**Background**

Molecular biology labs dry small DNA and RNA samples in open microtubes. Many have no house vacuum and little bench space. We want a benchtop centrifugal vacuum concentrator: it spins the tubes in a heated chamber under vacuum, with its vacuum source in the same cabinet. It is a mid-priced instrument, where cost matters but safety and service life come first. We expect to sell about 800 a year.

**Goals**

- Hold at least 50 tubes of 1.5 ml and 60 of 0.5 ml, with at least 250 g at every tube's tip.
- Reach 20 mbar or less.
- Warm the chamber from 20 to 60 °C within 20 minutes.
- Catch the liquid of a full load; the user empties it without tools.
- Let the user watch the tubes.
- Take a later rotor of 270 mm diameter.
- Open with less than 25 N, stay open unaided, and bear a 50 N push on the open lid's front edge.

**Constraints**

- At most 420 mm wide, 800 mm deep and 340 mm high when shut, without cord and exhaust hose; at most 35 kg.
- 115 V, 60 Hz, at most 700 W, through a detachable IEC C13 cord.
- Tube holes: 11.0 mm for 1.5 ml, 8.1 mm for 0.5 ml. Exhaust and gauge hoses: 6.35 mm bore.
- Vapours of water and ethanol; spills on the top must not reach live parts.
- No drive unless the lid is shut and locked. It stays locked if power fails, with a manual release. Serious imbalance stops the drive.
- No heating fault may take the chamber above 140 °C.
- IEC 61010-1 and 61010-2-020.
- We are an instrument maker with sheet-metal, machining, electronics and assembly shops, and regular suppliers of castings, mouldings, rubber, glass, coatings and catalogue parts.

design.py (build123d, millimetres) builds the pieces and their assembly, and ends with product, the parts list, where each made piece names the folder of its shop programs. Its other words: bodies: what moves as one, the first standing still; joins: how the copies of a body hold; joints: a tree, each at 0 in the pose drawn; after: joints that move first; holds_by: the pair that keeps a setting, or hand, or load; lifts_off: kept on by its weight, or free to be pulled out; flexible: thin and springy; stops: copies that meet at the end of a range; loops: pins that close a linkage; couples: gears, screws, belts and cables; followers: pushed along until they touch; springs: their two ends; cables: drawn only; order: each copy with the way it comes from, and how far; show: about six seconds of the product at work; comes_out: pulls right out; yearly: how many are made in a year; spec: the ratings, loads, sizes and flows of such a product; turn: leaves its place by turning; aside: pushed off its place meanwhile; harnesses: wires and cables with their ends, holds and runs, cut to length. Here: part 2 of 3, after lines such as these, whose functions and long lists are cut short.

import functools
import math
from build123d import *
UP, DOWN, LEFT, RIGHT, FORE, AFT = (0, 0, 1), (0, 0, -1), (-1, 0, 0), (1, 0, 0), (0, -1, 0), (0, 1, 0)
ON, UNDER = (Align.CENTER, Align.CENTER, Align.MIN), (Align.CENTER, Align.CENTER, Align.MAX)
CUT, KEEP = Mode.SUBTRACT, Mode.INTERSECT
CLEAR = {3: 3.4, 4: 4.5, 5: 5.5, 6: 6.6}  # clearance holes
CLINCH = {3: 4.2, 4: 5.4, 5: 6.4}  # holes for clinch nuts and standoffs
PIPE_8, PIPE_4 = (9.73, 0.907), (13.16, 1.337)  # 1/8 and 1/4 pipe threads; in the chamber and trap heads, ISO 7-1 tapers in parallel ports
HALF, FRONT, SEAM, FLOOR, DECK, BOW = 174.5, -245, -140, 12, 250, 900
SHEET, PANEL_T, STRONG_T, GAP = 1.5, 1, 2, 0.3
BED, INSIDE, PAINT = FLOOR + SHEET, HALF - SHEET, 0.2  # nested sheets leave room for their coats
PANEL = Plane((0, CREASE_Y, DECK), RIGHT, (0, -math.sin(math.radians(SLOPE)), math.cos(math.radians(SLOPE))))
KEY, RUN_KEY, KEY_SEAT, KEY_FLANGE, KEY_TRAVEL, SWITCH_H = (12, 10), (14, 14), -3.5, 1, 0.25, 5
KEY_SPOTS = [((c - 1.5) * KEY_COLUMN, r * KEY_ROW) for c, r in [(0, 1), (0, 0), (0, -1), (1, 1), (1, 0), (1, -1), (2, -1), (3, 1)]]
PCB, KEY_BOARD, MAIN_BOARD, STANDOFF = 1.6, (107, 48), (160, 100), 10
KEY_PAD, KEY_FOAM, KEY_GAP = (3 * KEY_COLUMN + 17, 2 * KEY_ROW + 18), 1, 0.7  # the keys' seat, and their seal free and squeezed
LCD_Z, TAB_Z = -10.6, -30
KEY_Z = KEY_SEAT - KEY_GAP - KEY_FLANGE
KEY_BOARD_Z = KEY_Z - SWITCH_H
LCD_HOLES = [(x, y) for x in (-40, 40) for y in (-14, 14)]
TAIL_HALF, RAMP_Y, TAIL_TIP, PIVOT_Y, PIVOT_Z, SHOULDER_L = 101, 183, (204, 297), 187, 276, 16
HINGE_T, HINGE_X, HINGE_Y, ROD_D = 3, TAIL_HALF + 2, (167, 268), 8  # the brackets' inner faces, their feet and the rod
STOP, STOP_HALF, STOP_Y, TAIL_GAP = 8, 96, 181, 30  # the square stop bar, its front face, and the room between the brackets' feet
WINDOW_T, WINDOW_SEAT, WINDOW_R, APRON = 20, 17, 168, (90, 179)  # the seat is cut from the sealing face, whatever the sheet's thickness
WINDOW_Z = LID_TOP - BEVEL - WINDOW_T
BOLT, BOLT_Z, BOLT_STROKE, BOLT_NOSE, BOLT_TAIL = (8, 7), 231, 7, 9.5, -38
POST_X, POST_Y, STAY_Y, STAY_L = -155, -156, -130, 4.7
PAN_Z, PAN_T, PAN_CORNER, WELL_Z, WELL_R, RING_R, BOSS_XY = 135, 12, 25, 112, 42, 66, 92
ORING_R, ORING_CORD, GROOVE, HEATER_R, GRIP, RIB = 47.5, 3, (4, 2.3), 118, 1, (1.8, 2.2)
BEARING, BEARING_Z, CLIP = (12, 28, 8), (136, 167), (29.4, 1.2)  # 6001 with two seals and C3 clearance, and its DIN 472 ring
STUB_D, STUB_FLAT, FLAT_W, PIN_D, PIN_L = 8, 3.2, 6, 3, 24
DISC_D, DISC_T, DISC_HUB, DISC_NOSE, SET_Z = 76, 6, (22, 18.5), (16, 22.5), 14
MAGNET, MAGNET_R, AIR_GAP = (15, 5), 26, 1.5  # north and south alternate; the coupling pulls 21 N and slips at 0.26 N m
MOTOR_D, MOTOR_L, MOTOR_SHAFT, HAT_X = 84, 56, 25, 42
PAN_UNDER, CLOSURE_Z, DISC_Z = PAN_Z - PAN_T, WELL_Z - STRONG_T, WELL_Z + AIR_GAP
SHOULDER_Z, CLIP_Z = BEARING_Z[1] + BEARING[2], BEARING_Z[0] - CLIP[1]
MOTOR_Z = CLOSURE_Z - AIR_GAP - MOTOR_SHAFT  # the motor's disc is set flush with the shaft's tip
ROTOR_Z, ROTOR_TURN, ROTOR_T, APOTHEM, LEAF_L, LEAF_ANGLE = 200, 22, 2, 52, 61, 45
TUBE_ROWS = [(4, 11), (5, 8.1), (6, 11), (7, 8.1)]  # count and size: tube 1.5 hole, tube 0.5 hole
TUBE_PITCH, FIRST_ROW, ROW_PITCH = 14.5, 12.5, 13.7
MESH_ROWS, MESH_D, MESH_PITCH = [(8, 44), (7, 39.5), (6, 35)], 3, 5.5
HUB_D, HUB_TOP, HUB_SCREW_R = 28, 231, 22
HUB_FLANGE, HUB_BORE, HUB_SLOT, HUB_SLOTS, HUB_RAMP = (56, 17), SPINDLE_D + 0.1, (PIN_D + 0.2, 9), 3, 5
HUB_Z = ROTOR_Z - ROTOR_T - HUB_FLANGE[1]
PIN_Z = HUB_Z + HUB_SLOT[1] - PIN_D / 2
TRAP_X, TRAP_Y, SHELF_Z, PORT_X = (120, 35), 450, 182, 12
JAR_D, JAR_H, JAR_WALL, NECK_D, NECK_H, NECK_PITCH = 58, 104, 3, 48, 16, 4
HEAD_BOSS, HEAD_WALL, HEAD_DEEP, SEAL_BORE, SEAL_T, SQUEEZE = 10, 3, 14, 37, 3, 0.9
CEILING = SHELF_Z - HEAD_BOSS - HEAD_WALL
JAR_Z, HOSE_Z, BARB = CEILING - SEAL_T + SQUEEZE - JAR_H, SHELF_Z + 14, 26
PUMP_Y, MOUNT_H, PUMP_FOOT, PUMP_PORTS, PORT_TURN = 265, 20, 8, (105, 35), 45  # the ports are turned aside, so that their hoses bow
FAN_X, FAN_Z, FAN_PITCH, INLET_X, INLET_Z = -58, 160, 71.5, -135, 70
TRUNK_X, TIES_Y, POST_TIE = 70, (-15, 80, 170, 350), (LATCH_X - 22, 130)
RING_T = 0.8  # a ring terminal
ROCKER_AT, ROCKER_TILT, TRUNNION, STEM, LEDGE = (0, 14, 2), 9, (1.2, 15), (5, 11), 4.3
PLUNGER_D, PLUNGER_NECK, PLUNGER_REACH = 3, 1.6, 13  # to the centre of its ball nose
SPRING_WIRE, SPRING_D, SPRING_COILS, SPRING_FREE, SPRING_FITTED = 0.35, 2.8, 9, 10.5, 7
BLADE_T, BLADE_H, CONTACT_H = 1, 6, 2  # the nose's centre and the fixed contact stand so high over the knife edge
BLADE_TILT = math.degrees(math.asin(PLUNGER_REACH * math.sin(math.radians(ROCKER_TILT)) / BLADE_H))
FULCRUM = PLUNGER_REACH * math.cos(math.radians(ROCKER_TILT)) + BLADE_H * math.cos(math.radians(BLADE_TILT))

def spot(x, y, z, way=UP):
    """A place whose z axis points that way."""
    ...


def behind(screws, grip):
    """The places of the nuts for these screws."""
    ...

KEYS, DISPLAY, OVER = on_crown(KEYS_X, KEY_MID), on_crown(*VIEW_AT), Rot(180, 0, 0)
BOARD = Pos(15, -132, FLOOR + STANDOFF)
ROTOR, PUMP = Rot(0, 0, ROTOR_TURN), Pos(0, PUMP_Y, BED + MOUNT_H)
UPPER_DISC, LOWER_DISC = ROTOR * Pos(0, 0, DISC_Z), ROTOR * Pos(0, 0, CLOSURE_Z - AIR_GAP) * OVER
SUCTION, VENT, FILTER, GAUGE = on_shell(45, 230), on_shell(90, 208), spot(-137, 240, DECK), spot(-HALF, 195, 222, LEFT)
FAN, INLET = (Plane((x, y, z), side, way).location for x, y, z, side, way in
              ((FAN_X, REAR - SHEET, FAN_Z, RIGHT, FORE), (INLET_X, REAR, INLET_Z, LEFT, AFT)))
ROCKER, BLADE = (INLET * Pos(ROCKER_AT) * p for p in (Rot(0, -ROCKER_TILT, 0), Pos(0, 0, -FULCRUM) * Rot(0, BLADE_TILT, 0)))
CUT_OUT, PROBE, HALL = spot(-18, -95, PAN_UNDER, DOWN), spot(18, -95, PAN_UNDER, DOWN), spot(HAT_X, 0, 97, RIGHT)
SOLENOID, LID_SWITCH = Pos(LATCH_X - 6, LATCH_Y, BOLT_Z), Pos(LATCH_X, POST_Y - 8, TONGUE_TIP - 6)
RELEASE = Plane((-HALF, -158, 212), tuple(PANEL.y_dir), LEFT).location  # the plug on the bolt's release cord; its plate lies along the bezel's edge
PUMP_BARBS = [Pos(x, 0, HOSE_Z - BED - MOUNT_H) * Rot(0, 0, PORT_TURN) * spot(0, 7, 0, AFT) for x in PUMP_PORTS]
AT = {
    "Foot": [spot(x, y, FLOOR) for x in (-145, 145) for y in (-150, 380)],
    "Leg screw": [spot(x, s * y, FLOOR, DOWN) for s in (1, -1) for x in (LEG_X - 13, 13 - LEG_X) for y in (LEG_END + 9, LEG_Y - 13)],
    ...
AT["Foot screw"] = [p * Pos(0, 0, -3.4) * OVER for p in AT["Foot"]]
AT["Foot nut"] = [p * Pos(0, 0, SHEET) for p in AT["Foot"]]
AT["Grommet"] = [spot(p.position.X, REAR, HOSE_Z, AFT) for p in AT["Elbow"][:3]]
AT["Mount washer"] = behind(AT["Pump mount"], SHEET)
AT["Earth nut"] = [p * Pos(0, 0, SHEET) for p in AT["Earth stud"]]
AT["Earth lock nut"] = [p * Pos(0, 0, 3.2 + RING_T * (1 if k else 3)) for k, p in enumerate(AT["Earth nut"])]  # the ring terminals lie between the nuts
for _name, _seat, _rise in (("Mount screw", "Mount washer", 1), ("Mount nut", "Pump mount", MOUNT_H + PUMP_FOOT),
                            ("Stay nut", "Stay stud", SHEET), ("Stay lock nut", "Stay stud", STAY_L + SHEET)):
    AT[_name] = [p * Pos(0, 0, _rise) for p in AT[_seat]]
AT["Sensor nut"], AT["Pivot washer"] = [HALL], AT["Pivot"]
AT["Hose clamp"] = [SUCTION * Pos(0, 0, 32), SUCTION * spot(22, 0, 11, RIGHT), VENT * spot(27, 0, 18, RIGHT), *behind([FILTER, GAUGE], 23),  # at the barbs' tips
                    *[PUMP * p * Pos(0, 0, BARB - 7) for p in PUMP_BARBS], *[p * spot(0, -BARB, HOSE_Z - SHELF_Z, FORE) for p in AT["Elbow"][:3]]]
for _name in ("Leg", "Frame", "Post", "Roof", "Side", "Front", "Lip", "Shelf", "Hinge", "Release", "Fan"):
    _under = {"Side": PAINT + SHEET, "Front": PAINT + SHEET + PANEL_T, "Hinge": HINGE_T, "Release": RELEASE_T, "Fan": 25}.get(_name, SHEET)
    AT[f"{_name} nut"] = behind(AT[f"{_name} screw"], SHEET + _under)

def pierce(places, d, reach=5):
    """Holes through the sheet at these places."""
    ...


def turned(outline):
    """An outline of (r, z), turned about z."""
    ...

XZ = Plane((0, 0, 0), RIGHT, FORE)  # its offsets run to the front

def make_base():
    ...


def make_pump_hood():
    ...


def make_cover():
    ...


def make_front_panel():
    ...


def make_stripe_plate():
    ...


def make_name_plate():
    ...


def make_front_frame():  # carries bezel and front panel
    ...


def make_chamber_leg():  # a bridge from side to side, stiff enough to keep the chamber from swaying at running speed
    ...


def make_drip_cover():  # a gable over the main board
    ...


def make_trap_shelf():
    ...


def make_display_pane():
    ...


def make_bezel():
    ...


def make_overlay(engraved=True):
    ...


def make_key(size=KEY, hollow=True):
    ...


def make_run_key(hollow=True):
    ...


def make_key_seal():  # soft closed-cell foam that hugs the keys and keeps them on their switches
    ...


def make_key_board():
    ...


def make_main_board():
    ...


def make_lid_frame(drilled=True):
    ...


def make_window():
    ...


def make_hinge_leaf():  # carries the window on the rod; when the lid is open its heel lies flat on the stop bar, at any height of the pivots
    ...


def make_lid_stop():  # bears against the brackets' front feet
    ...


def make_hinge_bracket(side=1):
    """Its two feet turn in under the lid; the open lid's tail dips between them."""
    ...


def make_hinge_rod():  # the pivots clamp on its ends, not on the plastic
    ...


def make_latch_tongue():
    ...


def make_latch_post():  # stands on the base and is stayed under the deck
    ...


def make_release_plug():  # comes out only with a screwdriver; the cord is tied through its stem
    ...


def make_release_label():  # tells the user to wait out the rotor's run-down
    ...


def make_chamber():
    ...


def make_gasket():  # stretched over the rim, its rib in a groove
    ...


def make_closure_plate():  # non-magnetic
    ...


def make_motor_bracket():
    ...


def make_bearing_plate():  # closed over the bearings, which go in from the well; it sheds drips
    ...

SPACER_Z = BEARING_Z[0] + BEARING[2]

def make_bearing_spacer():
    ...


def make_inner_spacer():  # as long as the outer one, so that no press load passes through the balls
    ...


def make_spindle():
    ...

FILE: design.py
DISC_OUTSIDE = [(DISC_NOSE[0] / 2, DISC_NOSE[1]), (DISC_NOSE[0] / 2, DISC_HUB[1]), (DISC_HUB[0] / 2, DISC_HUB[1]), (DISC_HUB[0] / 2, DISC_T),
                (DISC_D / 2 - 0.5, DISC_T), (DISC_D / 2, DISC_T - 0.5), (DISC_D / 2, 0)]


def make_magnet_disc():
    with BuildPart() as disc:
        add(turned([*DISC_OUTSIDE, (STUB_D / 2, 0), (STUB_D / 2, DISC_NOSE[1])]))
        with Locations((0, 0, DISC_T)), PolarLocations(MAGNET_R, 4, 45):  # pocketed from behind: the magnets' pull seats them
            Cylinder(MAGNET[0] / 2 + 0.05, MAGNET[1], align=UNDER, mode=CUT)
        with Locations(spot(0, 0, SET_Z, RIGHT)):
            Cylinder(2, DISC_HUB[0], align=ON, mode=CUT)
    return disc.part


def make_rotor():
    """A six-sided dish, folded from one blank and welded at its corners; its floor's top is z = 0."""
    a, corner = math.radians(LEAF_ANGLE), math.tan(math.radians(30))
    face = Plane((APOTHEM + ROTOR_T * math.sin(a), 0, ROTOR_T * (1 - math.cos(a))), FORE, (-math.sin(a), 0, math.cos(a)))
    root, rim = ((face.origin.X + s * math.cos(a)) * corner - 0.15 for s in (0, LEAF_L))
    with BuildPart() as leaf:
        with BuildSketch(face) as plate:
            Polygon((-root, 0), (root, 0), (rim, LEAF_L), (-rim, LEAF_L), align=None)
            for k, (count, d) in enumerate(TUBE_ROWS):
                with Locations((0, FIRST_ROW + k * ROW_PITCH)), GridLocations(TUBE_PITCH, 0, count, 1):
                    Circle(d / 2, mode=CUT)
        extrude(amount=-ROTOR_T)
        with BuildSketch(Plane.YZ.offset(APOTHEM)):
            Rectangle(2 * APOTHEM * corner - 2, ROTOR_T, align=(Align.CENTER, Align.MAX))
        revolve(axis=Axis((APOTHEM, 0, ROTOR_T), FORE), revolution_arc=LEAF_ANGLE)
    with BuildPart() as rotor:
        with BuildSketch():
            RegularPolygon(APOTHEM, 6, major_radius=False)
            Circle(HUB_D / 2 + 0.1, mode=CUT)
            with PolarLocations(HUB_SCREW_R, 4, 15):
                Circle(CLEAR[4] / 2, mode=CUT)
            for count, r in MESH_ROWS:
                with PolarLocations(r, 6, 30), GridLocations(0, MESH_PITCH, 1, count):
                    Circle(MESH_D / 2, mode=CUT)
        extrude(amount=-ROTOR_T)
        with PolarLocations(0, 6, 30):
            add(leaf.part)
    return rotor.part


HUB_OUTSIDE = [(HUB_D / 2 - 1.5, HUB_TOP), (HUB_D / 2, HUB_TOP - 1.5), (HUB_D / 2, ROTOR_Z - ROTOR_T), (HUB_FLANGE[0] / 2, ROTOR_Z - ROTOR_T), (HUB_FLANGE[0] / 2, HUB_Z)]


def make_rotor_hub():
    with BuildPart() as hub:
        add(turned([*HUB_OUTSIDE, (HUB_BORE / 2 + 1, HUB_Z), (HUB_BORE / 2, HUB_Z + 1), (HUB_BORE / 2, HUB_TOP)]))
        for k in range(HUB_SLOTS):  # slots for the drive pin; their ramps meet in ridges, so that the hub finds one at any angle
            for grow, depth, taper in ((HUB_RAMP, HUB_RAMP, 45), (0, HUB_SLOT[1], 0)):
                with BuildSketch(Plane.XY.offset(HUB_Z)):
                    SlotCenterToCenter(PIN_L, HUB_SLOT[0] + 2 * grow, rotation=k * 180 / HUB_SLOTS)
                extrude(amount=depth, taper=taper, mode=CUT)
        with Locations((0, 0, HUB_Z)), PolarLocations(HUB_SCREW_R, 4, 15):
            Cylinder(2, HUB_FLANGE[1], align=ON, mode=CUT)
    return hub.part


# ---- Traps ----

def trap_head_outside():
    r = NECK_D / 2 + HEAD_WALL
    with BuildPart() as head:
        with Locations((0, 0, -HEAD_DEEP)):
            Cone(r + 0.3, r, HEAD_DEEP + HEAD_WALL, align=ON)
        fillet(head.edges().group_by(Axis.Z)[-1], 2)
        with Locations((0, 0, HEAD_WALL)):
            with GridLocations(2 * PORT_X, 0, 2, 1):
                Cone(7.4, 7.2, HEAD_BOSS, align=ON)
                Cylinder(PIPE_8[0] / 2, HEAD_BOSS, align=ON, mode=CUT)
            with GridLocations(0, 34, 1, 2):
                Cone(3.7, 3.5, HEAD_BOSS, align=ON)
                Cone(1.3, 1.4, HEAD_BOSS, align=ON, mode=CUT)
    return head.part


def make_trap_head():  # its ceiling is z = 0
    with BuildPart() as head:
        add(trap_head_outside())
        Cylinder(NECK_D / 2, HEAD_DEEP, align=UNDER, mode=CUT)
        with Locations((PORT_X, 0, 0)):  # dip tube
            Cone(4.8, 5.1, 2 * HEAD_DEEP, align=UNDER)
        with Locations((PORT_X, 0, HEAD_WALL), (-PORT_X, 0, HEAD_WALL)):
            Cone(3.1, 2.8, 2 * HEAD_DEEP + HEAD_WALL, align=UNDER, mode=CUT)
    return head.part


def make_jar_seal():  # closed-cell liner
    return washer(SEAL_BORE, NECK_D, SEAL_T)


def jar_profile(wall):
    """Points (r, z, corner radius) of the jar's outside, or of its room."""
    r, neck = JAR_D / 2 - wall, NECK_D / 2 - 1.6 * wall
    return [(0, wall, 0), (r, wall, 10 - wall), (r, JAR_H - NECK_H - 7 - wall / 3, 8 - wall), (neck, JAR_H - NECK_H - wall / 3, 4 + wall), (neck, JAR_H + wall, 0)]


def make_jar():
    with BuildPart() as jar:
        for wall, mode in ((0, Mode.ADD), (JAR_WALL, CUT)):
            with BuildSketch(Plane.XZ) as section:
                Polygon(*[p[:2] for p in jar_profile(wall)], (0, JAR_H + wall), align=None)
                for r, z, corner in jar_profile(wall)[1:-1]:
                    fillet(section.vertices().sort_by_distance((r, z))[0], corner)
            revolve(axis=Axis.Z, mode=mode)
    return jar.part


# ---- Bought parts ----

def washer(bore, outside, thick):
    return turned([(bore / 2, 0), (outside / 2, 0), (outside / 2, thick), (bore / 2, thick)])


def screw(d, length, head=None):
    """A pan head screw with a cross recess."""
    across, high = head or {3: (5.6, 2.4), 4: (8, 3.1), 5: (9.5, 3.7), 6: (12, 4.6)}.get(d, (1.9 * d, 0.83 * d))
    with BuildPart() as part:
        Cylinder(across / 2, high, align=ON)
        fillet(part.edges().group_by(Axis.Z)[-1], 0.55 * high)
        Cylinder(d / 2, length, align=UNDER)
        with Locations((0, 0, high)), PolarLocations(0, 2, angular_range=180):
            Box(0.9 * d, 0.2 * d, 0.5 * high, align=UNDER, mode=CUT)
    return part.part


def hexagon(flats, high, bore=0):
    with BuildPart() as nut:
        with BuildSketch():
            RegularPolygon(flats / 2, 6, major_radius=False)
            if bore:
                Circle(bore / 2, mode=CUT)
        extrude(amount=high)
    return nut.part


def clinch_nut(d):
    r = {4: 3.95, 5: 4.35}[d]
    return turned([(d / 2, -0.9), (CLINCH[d] / 2, -0.9), (CLINCH[d] / 2, 0), (r, 0), (r, 2), (d / 2, 2)])


def rod(d, start, end):
    return Pos(0, 0, start) * Cylinder(d / 2, end - start, align=ON)


def barb(length=14, bore=4.5):
    """A tail for hose of 6.35 bore, from z = 0 up."""
    return turned([(bore / 2, 0), (3.2, 0), (3.2, length - 9), (3.75, length - 9), (3.2, length - 4.5), (3.75, length - 4.5), (3, length), (bore / 2, length)])


def make_pivot():  # ISO 7379
    return rod(5, -9.5, 0) + rod(5.98, 0, SHOULDER_L) + rod(10, SHOULDER_L, SHOULDER_L + 4.5) - Pos(0, 0, SHOULDER_L + 2) * hexagon(3, 3)


def make_foot():
    return turned([(2.65, 0), (12.5, 0), (10.5, -FLOOR), (5.5, -FLOOR), (5.5, -3.4), (2.65, -3.4)])


def make_pump_mount():
    return rod(20, 0, MOUNT_H) + rod(6, MOUNT_H, MOUNT_H + 18) - rod(6, 0, 6)


def make_grommet():
    with BuildPart() as grommet:
        add(turned([(6, 2), (10.5, 2), (10.5, 0), (8, 0), (8, -SHEET), (9.25, -SHEET), (8, -4), (6, -4)]))
        fillet(grommet.edges().filter_by(GeomType.CIRCLE).group_by(SortBy.RADIUS)[-1], 0.8)
    return grommet.part


def make_circlip():
    return washer(CLIP[0] - 6, CLIP[0], CLIP[1]) - Pos(0, -CLIP[0] / 2) * Box(5.4, 10, 5)


def make_oring():
    with BuildPart() as seal:
        with BuildSketch(Plane.XZ):
            with Locations((ORING_R, 0)):
                Circle(ORING_CORD / 2)
        revolve(axis=Axis.Z)
    return seal.part


def make_motor():
    with BuildPart() as motor:
        Cylinder(MOTOR_D / 2, MOTOR_L, align=UNDER)
        fillet(motor.edges().group_by(Axis.Z)[0], 8)
        Cylinder(STUB_D / 2 + 0.05, 30, align=UNDER, mode=CUT)
        pierce([(p.position.X, p.position.Y) for p in AT["Motor screw"]], 4, 9)
    return motor.part


def make_motor_shaft():
    return rod(STUB_D - 0.02, -30, MOTOR_SHAFT) - Pos(STUB_FLAT + 2, 0, MOTOR_SHAFT) * Box(4, STUB_D, 40)


def make_pump():
    """Two heads in series on one crankcase; its foot is z = 0."""
    port = HOSE_Z - BED - MOUNT_H
    with BuildPart() as pump:
        Box(250, 130, PUMP_FOOT, align=ON)
        with Locations((70, 0, PUMP_FOOT)):
            Box(140, 96, 112, align=ON)
        fillet(pump.edges().filter_by(Axis.Z), 10)
        with Locations(spot(0, 0, 61, LEFT)):
            Cylinder(55, 145, align=ON)
        for x in PUMP_PORTS:
            with Locations((x, 0, 120)):
                Cylinder(33, 32, align=ON)
                Cylinder(8, port - 112, align=ON)
        with Locations(*PUMP_BARBS):
            add(barb(BARB - 7))
        pierce([(p.position.X, p.position.Y - PUMP_Y) for p in AT["Pump mount"]], CLEAR[6], PUMP_FOOT)
    return pump.part


def make_heater():
    with BuildPart() as mat:
        with BuildSketch():
            Circle(HEATER_R)
            Circle(RING_R + 6, mode=CUT)
            Rectangle(64, 130, align=(Align.CENTER, Align.MAX), mode=CUT)
        extrude(amount=-1.5)
        with Locations((-48, -82, 0)):
            Box(16, 12, 4, align=UNDER)
    return mat.part


def make_cut_out():
    return rod(4, -5, 0) + rod(16, 0, 12) + [Pos(x, 0, 16) * Box(0.8, 4.8, 8) for x in (-5, 5)]


def make_probe():
    return rod(4, -5, 0) + hexagon(8, 6) + rod(6, 6, 18)


def make_speed_sensor():
    return rod(5, -2.5, 2) + Pos(0, 0, 2) * hexagon(8, 8)


def make_vent_valve():
    body = rod(PIPE_8[0], -7, 3) + Pos(0, 0, 3) * Box(22, 22, 28, align=ON) + spot(0, -11, 18, FORE) * rod(22, 0, 30)
    return body + spot(11, 0, 18, RIGHT) * barb(16) - rod(4.5, -7, 18)


def make_vent_filter():
    with BuildPart() as cap:
        Cylinder(30, 17, align=ON)
        fillet(cap.edges().group_by(Axis.Z)[-1], 2.5)
        with Locations((0, 0, 0)), PolarLocations(30, 12):  # air inlets
            Box(8, 6, 3, mode=CUT)
        add([rod(PIPE_4[0], -9, 0), Pos(0, 0, -9) * OVER * barb()])
    return cap.part


def make_gauge_port():
    return hexagon(19, 5) + rod(15, 5, 20) + rod(PIPE_4[0], -9, 0) + Pos(0, 0, -9) * OVER * barb() - rod(8, 8, 20)


def make_tee():
    body = rod(PIPE_4[0], -9.5, 2) + Pos(0, 0, 2) * hexagon(14, 16) + Pos(0, 0, 18) * barb() + spot(6, 0, 11, RIGHT) * barb(16)
    return body - rod(4.5, -9.5, 18) - spot(0, 0, 11, RIGHT) * rod(4.5, 0, 9)


def make_elbow():
    rise = HOSE_Z - SHELF_Z
    body = rod(PIPE_8[0], -7, 2.5) + Pos(0, 0, 2.5) * hexagon(11, rise + 3) + spot(0, -5, rise, FORE) * barb(BARB - 5)
    return body - rod(4.5, -7, rise + 2) - spot(0, 0, rise, FORE) * rod(4.5, 0, 6)


def make_hose_clamp():  # with the hose's end under its band
    return Pos(0, 0, -12) * washer(7.5, 11.1, 12) + Pos(0, 0, -10) * washer(11.1, 12.1, 6) + Pos(0, 7, -7) * Box(4, 2.6, 6)


def make_solenoid():
    body = Pos(-15, 0, 0) * Box(30, 24, 18) - Pos(-7.5, 0, 0) * Box(15, BOLT[0] + 0.2, BOLT[1] + 0.2)
    return body - spot(0, 0, 0, LEFT) * rod(5.1, 0, 30) - [spot(x, 12, 0, FORE) * rod(3, 0, 5.5) for x in (-7, -23)]


def make_bolt():
    """The closing lid's tongue pushes it back by the bevel; the release cord is tied to its tail."""
    half = BOLT[1] / 2
    with BuildPart() as bolt:
        with BuildSketch(XZ):
            Polygon((-7, -half), (BOLT_NOSE, -half), (BOLT_NOSE, 1 - half), (BOLT_NOSE + 1 - BOLT[1], half), (-7, half), align=None)
        extrude(amount=BOLT[0] / 2, both=True)
        with Locations(spot(0, 0, 0, LEFT)):
            Cylinder(2.5, -BOLT_TAIL, align=ON)
        pierce([(BOLT_TAIL + 3, 0)], 2)
    return bolt.part


def make_lid_switch():
    case = Pos(-10.5, 0, 0) * Box(28, 16, 16, align=UNDER) + [Pos(x, 0, -20) * Box(0.8, 4.8, 8) for x in (-19, -9)]
    return case - rod(5.1, -10, 0) - [spot(x, 8, -10, FORE) * rod(3, 0, 6) for x in (-7, -19)]


def make_lid_plunger():
    return rod(5, -5, 6)


def make_key_switch():
    return Box(6, 6, 3.5, align=ON) + [Pos(0, y, 0) * Box(9, 0.7, 0.3, align=ON) for y in (-2.25, 2.25)] - rod(3.7, 2.7 - KEY_TRAVEL, 4)


def make_display():
    module = Box(86, 34, PCB, align=UNDER) + Box(82, 20, 6.9, align=ON) + Pos(22, 0, -PCB) * Box(30, 16, 6, align=UNDER)
    return module - Pos(0, 0, 4) * Box(78, 13, 4, align=ON) - [Pos(p) * rod(3.2, -PCB, 0) for p in LCD_HOLES]


def make_screen():
    return Box(78, 13, 2.7, align=ON) + [p * Box(3.6, 7, 2.9, align=ON) for p in GridLocations(4.5, 0, 16, 1)]


def make_fan():
    with BuildPart() as frame:
        with BuildSketch():
            RectangleRounded(80, 80, 4)
            Circle(38.2, mode=CUT)
        extrude(amount=25)
        Cylinder(17.5, 3, align=ON)
        with PolarLocations(0, 2, angular_range=180):
            Box(78, 4, 3, align=ON)
        add(rod(3, 3, 15))
        with GridLocations(FAN_PITCH, FAN_PITCH, 2, 2):
            Hole(2.15)
    return frame.part


def make_fan_wheel():
    return rod(35, 3.4, 24.5) - rod(3.1, 3, 15) + [p * Pos(0, 0, 14) * Rot(45, 0, 0) * Box(22, 22, 1.2) for p in PolarLocations(25, 7)]


def make_inlet():  # IEC 60320 C14, bought with fuse and switch wired to its pins; housing and fixed contacts as one
    with BuildPart() as inlet:
        with BuildSketch():
            RectangleRounded(31, 51.5, 2)
        extrude(amount=3)
        with BuildSketch():
            RectangleRounded(27.1, 47.1, 2.3)
        extrude(amount=-24)
        with BuildSketch(Plane.XY.offset(3)):
            with Locations((0, -13.5)):
                Polygon((-12.3, -8.3), (12.3, -8.3), (12.3, 3.3), (7.3, 8.3), (-7.3, 8.3), (-12.3, 3.3), align=None)
        extrude(amount=-16.5, mode=CUT)
        with Locations(ROCKER_AT):  # the rocker's well, whose ledges take the finger's push
            Box(19.2, 13, 2 * LEDGE, mode=CUT)
            Box(14, STEM[0] + 1, PLUNGER_REACH + 2, align=UNDER, mode=CUT)
            Cylinder(TRUNNION[0] / 2 + 0.03, TRUNNION[1] + 0.4, rotation=(90, 0, 0), mode=CUT)
        with BuildSketch(XZ.offset(-ROCKER_AT[1])):  # the blade's notch, between its rest and the fixed contact
            with Locations((0, ROCKER_AT[2] - FULCRUM)):
                Polygon((0, 0), (1.2, 1), (4.5, 1), (4.5, CONTACT_H), (7, CONTACT_H), (7, BLADE_H), (0, BLADE_H), align=None)
            mirror(about=Plane.YZ)
        extrude(amount=BLADE_T / 2 + 0.1, both=True, mode=CUT)
        with Locations((0, 0.3, 3)):  # fuse drawer
            Box(24, 8, 1, align=ON)
        with Locations((-7, -15.5, -14), (7, -15.5, -14), (0, -11.5, -14)):
            Box(2, 4, 15.5, align=ON)
        with Locations((-5, 14, -24), (5, 14, -24), (0, -11.5, -24)):
            Box(0.8, 4.8, 8, align=UNDER)
        with BuildSketch(Plane.XZ):
            for s in (-1, 1):
                Polygon((s * 13.3, -SHEET - 0.1), (s * 14.5, -SHEET - 0.1), (s * 13.3, -SHEET - 7), align=None)
        extrude(amount=4, both=True)
    return inlet.part


def make_rocker():
    with BuildPart() as rocker:
        with BuildSketch(Plane.XZ):
            Polygon((-8.8, 3.2), (0, 1.8), (8.8, 3.2), (8.2, -3), (-8.2, -3), align=None)
        extrude(amount=6.3, both=True)
        Cylinder(TRUNNION[0] / 2, TRUNNION[1], rotation=(90, 0, 0))
        Cylinder(STEM[0] / 2, STEM[1], align=UNDER)
        Cylinder(PLUNGER_D / 2 + 0.05, STEM[1], align=UNDER, mode=CUT)
    return rocker.part


def make_rocker_spring():
    return washer(SPRING_D - 2 * SPRING_WIRE, SPRING_D, SPRING_FITTED)


def make_rocker_plunger():
    with BuildPart() as plunger:
        Sphere(PLUNGER_D / 2)
        Cylinder(PLUNGER_NECK / 2, PLUNGER_REACH - STEM[1], align=ON)
        with Locations((0, 0, PLUNGER_REACH - STEM[1])):
            Cylinder(PLUNGER_D / 2, STEM[1] - SPRING_FITTED, align=ON)
    return plunger.part


def make_contact_blade():  # rocks on its knife edge until one arm lies flat
    root, tip = (Vector(x, CONTACT_H).rotate(Axis.Z, BLADE_TILT) for x in (1.6, 6.3))
    top = BLADE_H + 0.5
    with BuildPart() as blade:
        with BuildSketch(Plane.XZ):
            Polygon((0, 0), root, tip, (tip.X, tip.Y + 1), (2.5, tip.Y + 1), (2.5, top), (0, top), align=None)
            mirror(about=Plane.YZ)
            with Locations((0, BLADE_H)):
                Circle(PLUNGER_D / 2 + 0.02, mode=CUT)
        extrude(amount=BLADE_T / 2, both=True)
    return blade.part


if __name__ == "__main__":
    each = lambda part, name: [p * part for p in AT[name]]
    case_screw, case_nut, small_screw, fine_screw = screw(4, 8), clinch_nut(4), screw(2.9, 8), screw(3, 6)
    key, key_at = make_key(), [KEYS * Pos(x, y, KEY_Z) for x, y in KEY_SPOTS]
    leg, disc, head, seal, jar = make_chamber_leg(), make_magnet_disc(), make_trap_head(), make_jar_seal(), make_jar()
    panel_nut = hexagon(17, 4, PIPE_4[0])
    assembly = Compound(children=[
        Location() * make_base(),  # Base-1
        Location() * make_cover(),  # Cover-1
        Location() * make_pump_hood(),  # Pump hood-1
        Location() * make_front_panel(),  # Front panel-1
        Location() * make_stripe_plate(),  # Stripe plate-1
        Location() * make_name_plate(),  # Name plate-1
        Location() * make_front_frame(),  # Front frame-1
        *[Rot(0, 0, a) * leg for a in (0, 180)],  # Chamber leg
        Location() * make_drip_cover(),  # Drip cover-1
        Location() * make_trap_shelf(),  # Trap shelf-1
        Location() * make_bezel(),  # Bezel-1
        PANEL.location * make_overlay(),  # Overlay-1
        PANEL.location * make_display_pane(),  # Display pane-1
        KEYS * Pos(0, 0, KEY_SEAT - KEY_FOAM) * make_key_seal(),  # Key seal-1
        *[p * key for p in key_at[:5]],  # Blue key
        *[p * key for p in key_at[5:7]],  # Green key
        key_at[7] * make_run_key(),  # Run key-1
        KEYS * Pos(0, 0, KEY_BOARD_Z - PCB) * make_key_board(),  # Key board-1
        BOARD * make_main_board(),  # Main board-1
        Location() * make_lid_frame(),  # Lid frame-1
        Pos(0, 0, WINDOW_Z) * make_window(),  # Window-1
        Location() * make_hinge_bracket(-1),  # Left hinge bracket-1
        Location() * make_hinge_bracket(1),  # Right hinge bracket-1
        *[Plane((x, PIVOT_Y, PIVOT_Z), AFT, RIGHT).location * make_hinge_leaf() for x in (APRON[0], -APRON[0] - HINGE_T)],  # Hinge leaf
        Pos(0, STOP_Y + STOP / 2, DECK) * make_lid_stop(),  # Lid stop-1
        spot(0, PIVOT_Y, PIVOT_Z, RIGHT) * make_hinge_rod(),  # Hinge rod-1
        Location() * make_latch_tongue(),  # Latch tongue-1
        Location() * make_latch_post(),  # Latch post-1
        Location() * make_chamber(),  # Chamber-1
        Location() * make_gasket(),  # Gasket-1
        Pos(0, 0, CLOSURE_Z) * make_closure_plate(),  # Closure plate-1
        Location() * make_motor_bracket(),  # Motor bracket-1
        Location() * make_bearing_plate(),  # Bearing plate-1
        Pos(0, 0, SPACER_Z) * make_bearing_spacer(),  # Bearing spacer-1
        Pos(0, 0, SPACER_Z) * make_inner_spacer(),  # Inner spacer-1
        ROTOR * make_spindle(),  # Spindle-1
        *[p * disc for p in (UPPER_DISC, LOWER_DISC)],  # Magnet disc
        ROTOR * Pos(0, 0, ROTOR_Z) * make_rotor(),  # Rotor-1
        ROTOR * make_rotor_hub(),  # Rotor hub-1
        *[Pos(x, TRAP_Y, CEILING) * head for x in TRAP_X],  # Trap head
        *[Pos(x, TRAP_Y, CEILING - SEAL_T) * seal for x in TRAP_X],  # Jar seal
        *[Pos(x, TRAP_Y, JAR_Z) * jar for x in TRAP_X],  # Jar
        *[Pos(0, 0, z) * washer(BEARING[0], 17.1, BEARING[2]) for z in BEARING_Z],  # Inner ring
        *[Pos(0, 0, z) * washer(17.7, *BEARING[1:]) for z in BEARING_Z],  # Outer ring
        Pos(0, 0, CLIP_Z) * make_circlip(),  # Circlip-1
        ROTOR * spot(-PIN_L / 2, 0, PIN_Z, RIGHT) * washer(PIN_D - 1.2, PIN_D, PIN_L),  # Drive pin-1
        *each(rod(MAGNET[0], 0, MAGNET[1]), "Magnet"),  # Magnet
        *each(rod(4, -8, 0) - Pos(0, 0, -2) * hexagon(2, 2), "Set screw"),  # Set screw
        *[Pos(0, 0, z) * make_oring() for z in (WELL_Z + GROOVE[1] / 2, PAN_Z - GROOVE[1] / 2)],  # O-ring
        Pos(0, 0, MOTOR_Z) * make_motor(),  # Motor-1
        ROTOR * Pos(0, 0, MOTOR_Z) * make_motor_shaft(),  # Motor shaft-1
        Pos(0, 0, PAN_UNDER) * make_heater(),  # Heater-1
        CUT_OUT * make_cut_out(),  # Thermal cut-out-1
        PROBE * make_probe(),  # Thermistor-1
        HALL * make_speed_sensor(),  # Speed sensor-1
        VENT * make_vent_valve(),  # Vent valve-1
        SUCTION * make_tee(),  # Tee-1
        FILTER * make_vent_filter(),  # Vent filter-1
        GAUGE * make_gauge_port(),  # Gauge port-1
        *[p * panel_nut for p in behind([FILTER, GAUGE], SHEET)],  # Panel nut
        PUMP * make_pump(),  # Pump-1
        *each(make_pump_mount(), "Pump mount"),  # Pump mount
        *each(make_elbow(), "Elbow"),  # Elbow
        *each(make_grommet(), "Grommet"),  # Grommet
        *each(make_hose_clamp(), "Hose clamp"),  # Hose clamp
        SOLENOID * make_solenoid(),  # Solenoid-1
        SOLENOID * make_bolt(),  # Solenoid plunger-1
        RELEASE * make_release_plug(),  # Release plug-1
        Plane((-HALF, -146, 181), FORE, LEFT).location * make_release_label(),  # Release label-1
        LID_SWITCH * make_lid_switch(),  # Lid switch-1
        LID_SWITCH * make_lid_plunger(),  # Lid switch plunger-1
        *each(make_key_switch(), "Key switch"),  # Key switch
        *each(rod(3.5, 2.7, SWITCH_H), "Key switch"),  # Key switch button
        DISPLAY * Pos(0, 0, LCD_Z) * make_display(),  # Display-1
        DISPLAY * Pos(0, 0, LCD_Z + 4) * make_screen(),  # Display screen-1
        FAN * make_fan(),  # Fan-1
        FAN * make_fan_wheel(),  # Fan wheel-1
        INLET * make_inlet(),  # Mains inlet-1
        ROCKER * make_rocker(),  # Mains rocker-1
        ROCKER * Pos(0, 0, -SPRING_FITTED) * make_rocker_spring(),  # Rocker spring-1
        ROCKER * Pos(0, 0, -PLUNGER_REACH) * make_rocker_plunger(),  # Rocker plunger-1
        BLADE * make_contact_blade(),  # Contact blade-1
        *each(make_foot(), "Foot"),  # Foot
        *each(screw(5, 8), "Foot screw"),  # Foot screw
        *each(clinch_nut(5), "Foot nut"),  # Foot nut
        *each(clinch_nut(5), "Sensor nut"),  # Sensor nut
        *each(case_screw, "Leg screw"),  # Leg screw
        *each(case_nut, "Leg nut"),  # Leg nut
        *each(case_screw, "Frame screw"),  # Frame screw
        *each(case_nut, "Frame nut"),  # Frame nut
        *each(case_screw, "Post screw"),  # Post screw
        *each(case_nut, "Post nut"),  # Post nut
        *each(case_screw, "Roof screw"),  # Roof screw
        *each(case_nut, "Roof nut"),  # Roof nut
        *each(case_screw, "Side screw"),  # Side screw
        *each(case_nut, "Side nut"),  # Side nut
        *each(case_screw, "Front screw"),  # Front screw
        *each(case_nut, "Front nut"),  # Front nut
        *each(case_screw, "Lip screw"),  # Lip screw
        *each(case_nut, "Lip nut"),  # Lip nut
        *each(case_screw, "Shelf screw"),  # Shelf screw
        *each(case_nut, "Shelf nut"),  # Shelf nut
        *each(case_screw, "Hinge screw"),  # Hinge screw
        *each(case_nut, "Hinge nut"),  # Hinge nut
        *each(case_screw, "Release screw"),  # Release screw
        *each(case_nut, "Release nut"),  # Release nut
        *each(case_screw, "Stop screw"),  # Stop screw
        *each(screw(5, 20), "Leaf screw"),  # Leaf screw
        *each(case_screw, "Motor screw"),  # Motor screw
        *each(screw(6, 8), "Mount screw"),  # Mount screw
        *each(washer(6.4, 10, 1), "Mount washer"),  # Mount washer
        *each(hexagon(10, 7, 6), "Mount nut"),  # Mount nut
        *each(screw(5, 12), "Chamber screw"),  # Chamber screw
        *each(screw(4, 12), "Plate screw"),  # Plate screw
        *each(screw(4, 12), "Closure screw"),  # Closure screw
        *each(screw(4, 12), "Hat screw"),  # Hat screw
        *each(screw(4, 12), "Hub screw"),  # Hub screw
        *each(screw(4, 12), "Tongue screw"),  # Tongue screw
        *each(screw(3.9, 16), "Window screw"),  # Window screw
        *each(screw(3.9, 13), "Bezel screw"),  # Bezel screw
        *each(screw(3.5, 9.5), "Head screw"),  # Head screw
        *each(screw(4, 35), "Fan screw"),  # Fan screw
        *each(hexagon(7, 5, 4), "Fan nut"),  # Fan nut
        *each(small_screw, "Key board screw"),  # Key board screw
        *each(small_screw, "Display screw"),  # Display screw
        *each(fine_screw, "Main board screw"),  # Main board screw
        *each(fine_screw, "Latch screw"),  # Latch screw
        *each(washer(3, CLINCH[3], STANDOFF), "Standoff"),  # Standoff
        *each(make_pivot(), "Pivot"),  # Pivot
        *each(washer(6.4, 12, 1.6), "Pivot washer"),  # Pivot washer
        *each(rod(4, 0, 12), "Stay stud"),  # Stay stud
        *each(hexagon(7, 3.2, 4), "Stay nut"),  # Stay nut
        *each(hexagon(7, 5, 4), "Stay lock nut"),  # Stay lock nut
        *each(rod(4, 0, 15), "Earth stud"),  # Earth stud
        *each(hexagon(7, 3.2, 4), "Earth nut"),  # Earth nut
        *each(hexagon(7, 5, 4), "Earth lock nut"),  # Earth lock nut
        *each(screw(4, 6), "Earth screw"),  # Earth screw
    ])


# ---- Product ----

def xyz(v):
    return [round(c, 4) for c in v]


def point(place, x=0, y=0, z=0):
    return xyz((place * Pos(x, y, z)).position)


def way(place, x=0, y=0, z=1):
    return xyz((place * Pos(x, y, z)).position - place.position)


def made(names, material, finish, **more):
    return {name: {"folder": name.lower().replace(" ", "_"), "material": material, "finish": finish, **more} for name in names.split(", ")}


def unit(name, material, finish, grams, *threads):
    return {"bought": name, "material": material, "finish": finish, "grams": grams, "threads": list(threads)}


def thread(male, size, start, end, at=(0, 0)):
    return {"male": male, "d": size[0], "pitch": size[1], "from": [*at, start], "to": [*at, end]}


def copies(*names):
    return [f"{name}-{k + 1}" for name in names for k in range(len(AT[name]))]


def put(names, direction, travel):
    return {"put": names.split(", ") if isinstance(names, str) else names, "from": list(direction), "travel": travel}


def fit(name, travel=20, sign=1, only=None):
    """Steps that bring in the copies of a fastener, each along its own axis."""
    ways = {}
    for copy, place in list(zip(copies(name), AT[name]))[only or slice(None)]:
        ways.setdefault(tuple(way(place, z=sign)), []).append(copy)
    return [put(names, direction, travel) for direction, names in ways.items()]


def group(name, first, *steps):
    return {"group": name, "steps": [{"put": first.split(", ")}, *steps]}


M3, M4, M5, M6 = (3, 0.5), (4, 0.7), (5, 0.8), (6, 1)
NECK, ROTOR_LIFT = (NECK_D, NECK_PITCH), 50
KEY_NAMES = [f"Blue key-{k + 1}" for k in range(5)] + ["Green key-1", "Green key-2", "Run key-1"]

NUTS = {"Foot nut": "Base", "Side nut": "Base", "Lip nut": "Base", "Shelf nut": "Base", "Standoff": "Base", "Hinge nut": "Cover", "Release nut": "Cover", "Stay stud": "Cover",
        "Frame nut": "Front frame", "Front nut": "Front frame", "Post nut": "Latch post", "Roof nut": "Drip cover", "Sensor nut": "Motor bracket"}
EARTHED = ["Base-1"] * 3 + ["Pump hood-1", "Cover-1"]
# The screws of the drive and the pivots are set with thread-locking compound; pipe threads are sealed with PTFE tape.
STANDARD = {"ISO7045 M4x8": "Leg screw, Frame screw, Post screw, Roof screw, Side screw, Front screw, Lip screw, Shelf screw, Hinge screw, Stop screw, Motor screw, Release screw",
            "ISO7045 M4x12": "Closure screw, Hat screw, Tongue screw", "ISO7045 M4x6": "Earth screw", "ISO7045 M5x20": "Leaf screw", "STUD M4x12": "Stay stud",
            "ISO7045 M3x6": "Main board screw, Latch screw", "ISO7045 M5x8": "Foot screw", "ISO7045 M5x12": "Chamber screw", "ISO7045 M6x8": "Mount screw",
            "TAPPING 3.9x16": "Window screw", "TAPPING 3.9x13": "Bezel screw", "TAPPING 3.5x9.5": "Head screw", "ISO7045 M4x35": "Fan screw",
            "TAPPING 2.9x8": "Key board screw, Display screw", "CLINCH M5": "Foot nut, Sensor nut",
            "CLINCH M4": "Leg nut, Frame nut, Post nut, Roof nut, Side nut, Front nut, Lip nut, Shelf nut, Hinge nut, Release nut", "STANDOFF M3x10": "Standoff",
            "STUD M4x15": "Earth stud", "ISO4032 M4": "Earth nut, Stay nut", "ISO10511 M4": "Earth lock nut, Stay lock nut, Fan nut", "ISO7040 M6": "Mount nut",
            "NYLON M6": "Pivot washer", "BEARING 6001": "Inner ring, Outer ring"}
STAINLESS = {"Plate screw": "ISO7045 M4x12", "Hub screw": "ISO7045 M4x12", "Set screw": "ISO4026 M4x8"}  # in the vapour
MOTOR = "capacitor induction motor 115 V 60 Hz 15 W, 1725 rpm, with thermal protector"
LATCH = "solenoid bolt 12 V 5 W, stroke 7, sprung out and drawn in by current, with bevelled bolt, bolt-out contact and release eye"
SWITCH, TACT = "sealed plunger door switch 12 V 1 A, 1 N, makes after 1, travel 7.5", "tactile switch 6 x 6 x 5, surface mount, 2.6 N"
LCD, BLOWER = "character LCD module 16 x 1, green on black, I2C, 5 V 0.2 W", "axial fan 80 x 80 x 25, 12 V 2 W, 64 m3/h"
MAINS = ("IEC appliance inlet with switch and 8 A slow fuse, C14, 10 A 250 V, snap-in, 1.5 mm, with its rocker's compression spring, "
         f"wire {SPRING_WIRE}, outer {SPRING_D}, free length {SPRING_FREE}, {SPRING_COILS} active coils, rate 1.15 N/mm")
PANEL_OUT = xyz(PANEL.z_dir)


def end(copy, by, place, at=(0, 0, 0), out=UP, **more):
    """A wire's or hose's end, given in the frame of its part."""
    return {"on": copy, "by": by, "at": point(place, *at), "out": way(place, *out), **more}


def socket(ref, board="Main board-1"):
    return {"board": board, "ref": ref}


def ties(side, rise):
    return {f"tie {k + 1}": {"tie": "Base-1", "at": [side * TRUNK_X, y, BED + rise], "along": AFT} for k, y in enumerate(TIES_Y)}


def hose(name, start, finish, *run, kind="braided PVC hose 11.1x6.35"):
    """From one clamp to another, by their numbers. It is laid before the cover goes on; the cover's own barbs are reached from behind."""
    ends = {key: end(BARBED[k - 1], "fitting", AT["Hose clamp"][k - 1], drawn=f"Hose clamp-{k}", **{"after": "@cover"} if k in (4, 5) else {})
            for key, k in (("a", start), ("b", finish))}
    return {"name": name, "after": "@traps", "ends": ends, "runs": [["a", *run, "b"]], "cables": [{"kind": kind, "d": 11.1, "from": "a", "to": "b"}]}


def earth(k, out):
    """The ring terminals on that stud."""
    return {"on": f"Earth stud-{k}", "by": "ring M4", "at": point(AT["Earth nut"][k - 1], z=3.2), "out": out, "row": way(AT["Earth nut"][k - 1])}


def bond(name, after, start, finish, length):
    return {"name": name, "after": after, "ends": {"a": start, "b": finish}, "runs": [["a", length, "b"]], "wires": [["PE", "a.1", "b.1", "AWG18 green-yellow"]]}


PLUG = {"by": "Mini-Fit 2x3", "at": [-135, 0, 30], "row": RIGHT}  # the chamber's mains plug lies between its legs
BARBED = ["Tee-1", "Tee-1", "Vent valve-1", "Vent filter-1", "Gauge port-1", "Pump-1", "Pump-1", *copies("Elbow")[:3]]
HARNESSES = [
    {"name": "Mains", "after": "@pump",
     "ends": {"board": socket("J1"), "stud": earth(1, FORE), "pump": end("Pump-1", "lead", PUMP, (-TRUNK_X, -55, 61), FORE),
              "inlet": end("Mains inlet-1", "spade 4.8", INLET, (0, 5, -32), DOWN, pins={"L": point(INLET, -5, 14, -32), "N": point(INLET, 5, 14, -32), "PE": point(INLET, 0, -11.5, -32)}),
              "plug": {**PLUG, "out": AFT, "mates": "Chamber.plug"}},
     "holds": ties(-1, 4.5),
     "runs": [["board", 95, "tie 1", 96, "tie 2", 91, "tie 3", 182, "tie 4", 105, "inlet"], ["tie 4", 43, "stud"], ["tie 2", 130, "plug"], ["tie 3", 115, "pump"]],
     "wires": [["L", "inlet.L", "board.5", "AWG18 black 600 V", 5.2], ["N", "inlet.N", "board.9", "AWG18 white 600 V", 5.2],
               ["PUMP", "board.3", "pump.1", "AWG18 brown", 2], ["N", "pump.2", "board.8", "AWG18 white", 2],
               ["HEAT", "board.4", "plug.1", "AWG18 red", 2.6], ["N", "plug.2", "board.6", "AWG18 white", 2.6],
               ["MOTOR", "board.2", "plug.3", "AWG20 blue", 0.4], ["AUX", "board.1", "plug.4", "AWG20 orange", 0.2], ["N", "plug.5", "board.7", "AWG20 white", 0.4],
               *[["PE", "stud.1", to, "AWG18 green-yellow"] for to in ("inlet.PE", "pump.3", "plug.6")]]},
    {"name": "Chamber", "after": "Earth screw-1",
     "ends": {"plug": {**PLUG, "out": FORE, "after": "@chamber", "mates": "Mains.plug"}, "bowl": end("Earth screw-1", "ring M4", AT["Earth screw"][0], (0, 0, -RING_T), RIGHT, row=DOWN),
              "motor": end("Motor-1", "lead", Rot(0, 0, 215), (MOTOR_D / 2, 0, MOTOR_Z - 30), RIGHT), "heater": end("Heater-1", "lead", Pos(-48, -82, PAN_UNDER - 4), out=DOWN),
              "cut-out": end("Thermal cut-out-1", "spade 4.8", CUT_OUT, (0, 0, 20), row=RIGHT, pitch=10)},
     "holds": {"fork": {"at": [-95, -65, 50], "along": RIGHT}, "riser": {"at": [-50, -75, 64], "along": [1, 0, 0.5]}},
     "runs": [["plug", 85, "fork", 51, "riser", 60, "heater"], ["fork", 80, "motor"], ["riser", 52, "cut-out"], ["riser", 80, "bowl"]],
     "wires": [["HEAT", "plug.1", "cut-out.1", "AWG18 red silicone", 2.6], ["MAT", "cut-out.2", "heater.1", "AWG18 red silicone", 2.6],
               ["N", "heater.2", "plug.2", "AWG18 white silicone", 2.6], ["MOTOR", "plug.3", "motor.1", "AWG20 blue", 0.4], ["AUX", "plug.4", "motor.2", "AWG20 orange", 0.2],
               ["N", "motor.3", "plug.5", "AWG20 white", 0.4], ["PE", "plug.6", "bowl.1", "AWG18 green-yellow silicone"]]},
    bond("Hood earth", "@cover", earth(2, UP), earth(4, AFT), 150), bond("Cover earth", "@cover", earth(3, RIGHT), earth(5, DOWN), 100),
    {"name": "Signals", "after": "@chamber",
     "ends": {"board": socket("J5"), "probe": end("Thermistor-1", "lead", PROBE, (0, 0, 18)), "speed": end("Speed sensor-1", "lead", HALL, (0, 0, 10)),
              "valve": end("Vent valve-1", "lead", VENT, (0, -41, 18), FORE), "fan": end("Fan-1", "lead", FAN, (40, -25, 12), RIGHT)},
     "holds": ties(1, 2.5),
     "runs": [["board", 95, "tie 1", 96, "tie 2", 91, "tie 3", 181, "tie 4", 190, "fan"], ["board", 125, [50, -62, 50], [25, -75, 78], "probe"], ["tie 1", 105, "speed"], ["tie 3", 195, "valve"]],
     "wires": [[net, f"board.{k + 1}", to, f"AWG24 {colour}", amps] for k, (net, to, colour, amps) in enumerate([
         ("+12V", "valve.1", "red", 0.35), ("VALVE_LOW", "valve.2", "blue", 0.35), ("+12V", "fan.1", "red", 0.2), ("GND", "fan.2", "black", 0.2),
         ("+5V", "speed.1", "orange", 0.01), ("HALL", "speed.2", "yellow", 0.01), ("GND", "speed.3", "black", 0.01),
         ("NTC", "probe.1", "white", 0.01), ("GND", "probe.2", "white", 0.01)])]},
    {"name": "Latch", "after": "@latch",
     "ends": {"board": {**socket("J4"), "keyed": "red housing"}, "coil": end("Solenoid-1", "lead", SOLENOID, (-27, -4, -9), DOWN),
              "switch": end("Lid switch-1", "spade 4.8", LID_SWITCH, (-14, 0, -24), DOWN, row=RIGHT, pitch=10)},
     "holds": {"tie": {"tie": "Latch post-1", "at": [POST_TIE[0], POST_Y - 2, POST_TIE[1]], "along": UP}},
     "runs": [["board", 200, "tie", 55, "switch"], ["tie", 100, "coil"]],
     "wires": [["+12V", "board.1", "coil.1", "AWG22 red", 0.45], ["UNLOCK_LOW", "board.2", "coil.2", "AWG22 blue", 0.45],
               ["+12V", "board.3", "switch.1", "AWG22 red", 0.1], ["SHUT", "board.4", "switch.2", "AWG22 grey", 0.1],
               ["SHUT", "board.5", "coil.3", "AWG22 grey", 0.1], ["LOCKED", "board.6", "coil.4", "AWG22 violet", 0.1]]},  # leads 3 and 4: the bolt's contact
    {"name": "Keys", "after": "@latch", "ends": {"a": socket("J2"), "b": socket("J1", "Key board-1")}, "runs": [{"via": ["a", 230, "b"], "cover": "bonded"}],
     "wires": [[net, f"a.{k + 1}", f"b.{k + 1}", "AWG24 grey", 0.01] for k, net in enumerate(("+5V", "KEYS", "GND"))]},
    {"name": "Display", "after": "@latch", "ends": {"a": socket("J3"), "b": end("Display-1", "lead", DISPLAY, (30, 0, LCD_Z - PCB - 6), DOWN)},
     "runs": [{"via": ["a", 260, "b"], "cover": "bonded"}],
     "wires": [[net, f"a.{k + 1}", f"b.{k + 1}", "AWG24 grey", 0.05] for k, net in enumerate(("GND", "+5V", "SDA", "SCL"))]},
    hose("Suction hose", 1, 8, 310, [150, 250, 205]), hose("Gauge hose", 2, 5, 300, [0, 215, 228]),
    hose("Pump inlet hose", 6, 9, 160, [76, 320, HOSE_Z]), hose("Pump outlet hose", 7, 10, 162, [6, 320, HOSE_Z]),
    hose("Vent hose", 3, 4, 175, [-105, 205, 175], kind="silicone hose 11.1x6.35"),  # on the valve, which is as hot as the chamber
    # The cord is detachable; it runs on to 2 m and a wall plug
    {"name": "Cord", "ends": {"plug": end("Mains inlet-1", "C13", INLET, (0, -13.5, 3), row=RIGHT), "wall": {"by": "open", "at": [-665, 274, 4], "out": [0.5, 0.85, 0]}},
     "runs": [["plug", 715, [-180, 530, 20], [-300, 520, 4], [-446, 482, 4], [-536, 461, 4], [-591, 408, 4], "wall"]],
     "cables": [{"kind": "3x1.0 black mains cable", "d": 7.8, "from": "plug", "to": "wall", "amps": 5.2}]},
]

product = {
    "name": "Benchtop centrifugal vacuum concentrator",
    "yearly": 800,
    "pieces": {
        **made("Base, Cover, Pump hood", "steel DC01", "white paint"),
        **made("Front panel", "stainless steel 304", "brushed stainless steel"),
        **made("Stripe plate", "PC", "#c4c7cf plastic"), **made("Name plate", "PC", "#12356e plastic"), **made("Overlay", "PC", "#0f3fa8 plastic"),
        **made("Release label", "PC", "#f2c230 plastic"), **made("Display pane", "PC", "clear"), **made("Key seal", "foam", "black foam"),
        **made("Front frame, Chamber leg, Drip cover, Trap shelf, Latch post, Motor bracket", "galvanised steel DX51D", "zinc steel"),
        **made("Left hinge bracket, Right hinge bracket, Hinge leaf, Latch tongue, Closure plate", "stainless steel 304", "stainless steel"),
        **made("Bezel", "PC-ABS V0", "#3d3d40 plastic"), **made("Lid frame", "ABS", "#73767a plastic"), **made("Window", "PC", "clear"),
        **made("Blue key", "PC", "#1f7fe0 plastic", folder="key"), **made("Green key", "PC", "#14a83c plastic", folder="key"),
        **made("Run key", "PC", "#14a83c plastic"), **made("Key board, Main board", "FR4", "green"),
        **made("Chamber", "aluminium A356", "#dcd9dc paint"), **made("Gasket", "rubber EPDM", "black rubber"),
        **made("Bearing plate, Bearing spacer, Inner spacer, Magnet disc", "aluminium 6061-T6", "aluminium"), **made("Spindle, Hinge rod, Lid stop", "stainless steel 303", "stainless steel"),
        **made("Rotor", "aluminium 5052-H32", "black anodised aluminium"), **made("Rotor hub", "acetal (POM)", "black plastic"),
        **made("Release plug", "acetal (POM)", "white plastic"),
        **made("Trap head", "PP", "white plastic", threads=[thread(False, NECK, -HEAD_DEEP, 0)]), **made("Jar seal", "foam", "white foam"),
        **made("Jar", "soda-lime glass", "clear", threads=[thread(True, NECK, JAR_H, JAR_H - 12)]),
        **{name: {"bought": size} for size, names in STANDARD.items() for name in names.split(", ")},
        **{name: {"bought": size, "material": "stainless steel 304", "finish": "stainless steel"} for name, size in STAINLESS.items()},
        "O-ring": {"bought": "ORING 92x3", "material": "rubber FKM"},
        "Drive pin": unit("slotted spring pin ISO 8752 3 x 24", "stainless spring steel 301", "stainless steel", 0.8),
        "Mount washer": unit("ribbed lock washer 6.4 x 10 x 1", "spring steel", "zinc steel", 0.4),
        "Circlip": {**unit("internal circlip DIN 472 28 x 1.2", "stainless spring steel 301", "stainless steel", 2), "flexible": True},
        "Magnet": unit("samarium-cobalt disc magnet 15 x 5, to 250 C", "SmCo magnet", "nickel", 7.4),
        "Pivot": unit("shoulder screw 6 x 16, M5, ISO 7379", "stainless steel 304", "stainless steel", 7.3, thread(True, M5, -2.4, -9.5)),
        "Motor": unit(MOTOR, "steel", "zinc steel", 1400, *[thread(False, M4, 0, -9, point(p)[:2]) for p in AT["Motor screw"]]),
        "Motor shaft": unit(MOTOR, "steel", "steel", 20),
        "Pump": unit("two-stage PTFE diaphragm vacuum pump 115 V 180 W, 34 L/min, 11 mbar, with thermal protector", "aluminium", "grey paint", 9500),
        "Pump mount": unit("rubber buffer mount 20 x 20 M6, stud 18 mm and tapped hole, 40 Shore A", "rubber NR", "black rubber", 20,
                           thread(True, M6, MOUNT_H, MOUNT_H + 18), thread(False, M6, 0, 6)),
        "Heater": unit("silicone heating mat 115 V 300 W, for bonding with silicone adhesive", "silicone", "#b5482a rubber", 90),
        "Thermal cut-out": unit("one-shot bimetal thermal cut-out 120 C, 250 V 10 A, M4 stud", "brass", "black plastic", 8, thread(True, M4, 0, -5)),
        "Thermistor": unit("NTC thermistor probe 10k, M4 stud", "brass", "brass", 4, thread(True, M4, 0, -5)),
        "Speed sensor": unit("Hall speed sensor 5 V 10 mA, M5", "stainless steel 303", "stainless steel", 6, thread(True, M5, 2, -2.5)),
        "Vent valve": unit("solenoid valve 2/2, open without current, 12 V 4 W, R1/8", "stainless steel 316", "stainless steel", 140, thread(True, PIPE_8, 0, -7)),
        "Vent filter": unit("breather filter, 1/4 bulkhead, for hose 6.35", "PP", "#55565a plastic", 35, thread(True, PIPE_4, 0, -9)),
        "Gauge port": unit("self-sealing quick coupling, 1/4 bulkhead, for hose 6.35", "stainless steel 316", "stainless steel", 40, thread(True, PIPE_4, 0, -9)),
        "Panel nut": unit("panel nut 1/4", "brass", "nickel", 4, thread(False, PIPE_4, 0, 4)),
        "Tee": unit("hose tee R1/4 for hose 6.35", "PVDF", "white plastic", 8, thread(True, PIPE_4, 0, -9.5)),  # keeps the chamber's heat from the hoses
        "Hose clamp": unit("single-ear hose clamp 12.3", "stainless steel 304", "stainless steel", 1.5),
        "Elbow": unit("swivel hose elbow 1/8 for hose 6.35", "PP", "white plastic", 4, thread(True, PIPE_8, 0, -7)),
        "Grommet": unit("push-in rubber grommet, bore 12, for hole 16 in 1.5 sheet", "rubber CR", "black rubber", 1.2),
        "Foot": unit("rubber foot 25 x 12 with steel washer", "rubber NR", "black rubber", 7),
        "Solenoid": unit(LATCH, "steel", "zinc steel", 60, *[{**thread(False, M3, 0, 0), "from": [x, 12, 0], "to": [x, 6.5, 0]} for x in (-7, -23)]),
        "Solenoid plunger": unit(LATCH, "steel", "steel", 11),
        "Lid switch": unit(SWITCH, "PA6", "black plastic", 8, *[{**thread(False, M3, 0, 0), "from": [x, 8, -10], "to": [x, 2, -10]} for x in (-7, -19)]),
        "Lid switch plunger": unit(SWITCH, "PA6", "red plastic", 0.3),
        "Key switch": unit(TACT, "PA6", "black plastic", 0.2), "Key switch button": unit(TACT, "PA6", "black plastic", 0.05),
        "Display": unit(LCD, "FR4", "black plastic", 28), "Display screen": unit(LCD, "glass", "#1d261c plastic", 7),
        "Fan": unit(BLOWER, "PBT-GF30", "black plastic", 55), "Fan wheel": unit(BLOWER, "PBT-GF30", "black plastic", 30),
        "Mains inlet": unit(MAINS, "PA6", "black plastic", 30), "Mains rocker": unit(MAINS, "PA6", "black plastic", 2),
        "Rocker plunger": unit(MAINS, "PA6", "white plastic", 0.05), "Contact blade": unit(MAINS, "brass C260", "silver", 0.2),
        "Rocker spring": unit(MAINS, "spring steel", "steel", 0.06),
    },
    "bodies": {
        "cabinet": ["Base-1"],
        "lid": ["Lid frame-1", "Window-1", "Latch tongue-1", "Hinge rod-1", "Hinge leaf-1", "Hinge leaf-2",
                *copies("Window screw", "Leaf screw", "Tongue screw", "Pivot", "Pivot washer")],
        "bolt": ["Solenoid plunger-1"], "lid switch": ["Lid switch plunger-1"], "fan": ["Fan wheel-1"],
        "rocker": ["Mains rocker-1", "Rocker spring-1"], "rocker plunger": ["Rocker plunger-1"], "contact blade": ["Contact blade-1"],
        "motor": ["Motor shaft-1", "Magnet disc-2", "Set screw-2", *copies("Magnet")[4:]],
        "spindle": ["Spindle-1", "Inner ring-1", "Inner ring-2", "Inner spacer-1", "Drive pin-1", "Magnet disc-1", "Set screw-1", *copies("Magnet")[:4]],
        "rotor": ["Rotor-1", "Rotor hub-1", *copies("Hub screw")],
        **{f"jar {k}": [f"Jar-{k}"] for k in (1, 2)},
        **{f"key {k + 1}": [name, f"Key switch button-{k + 1}"] for k, name in enumerate(KEY_NAMES)},
    },
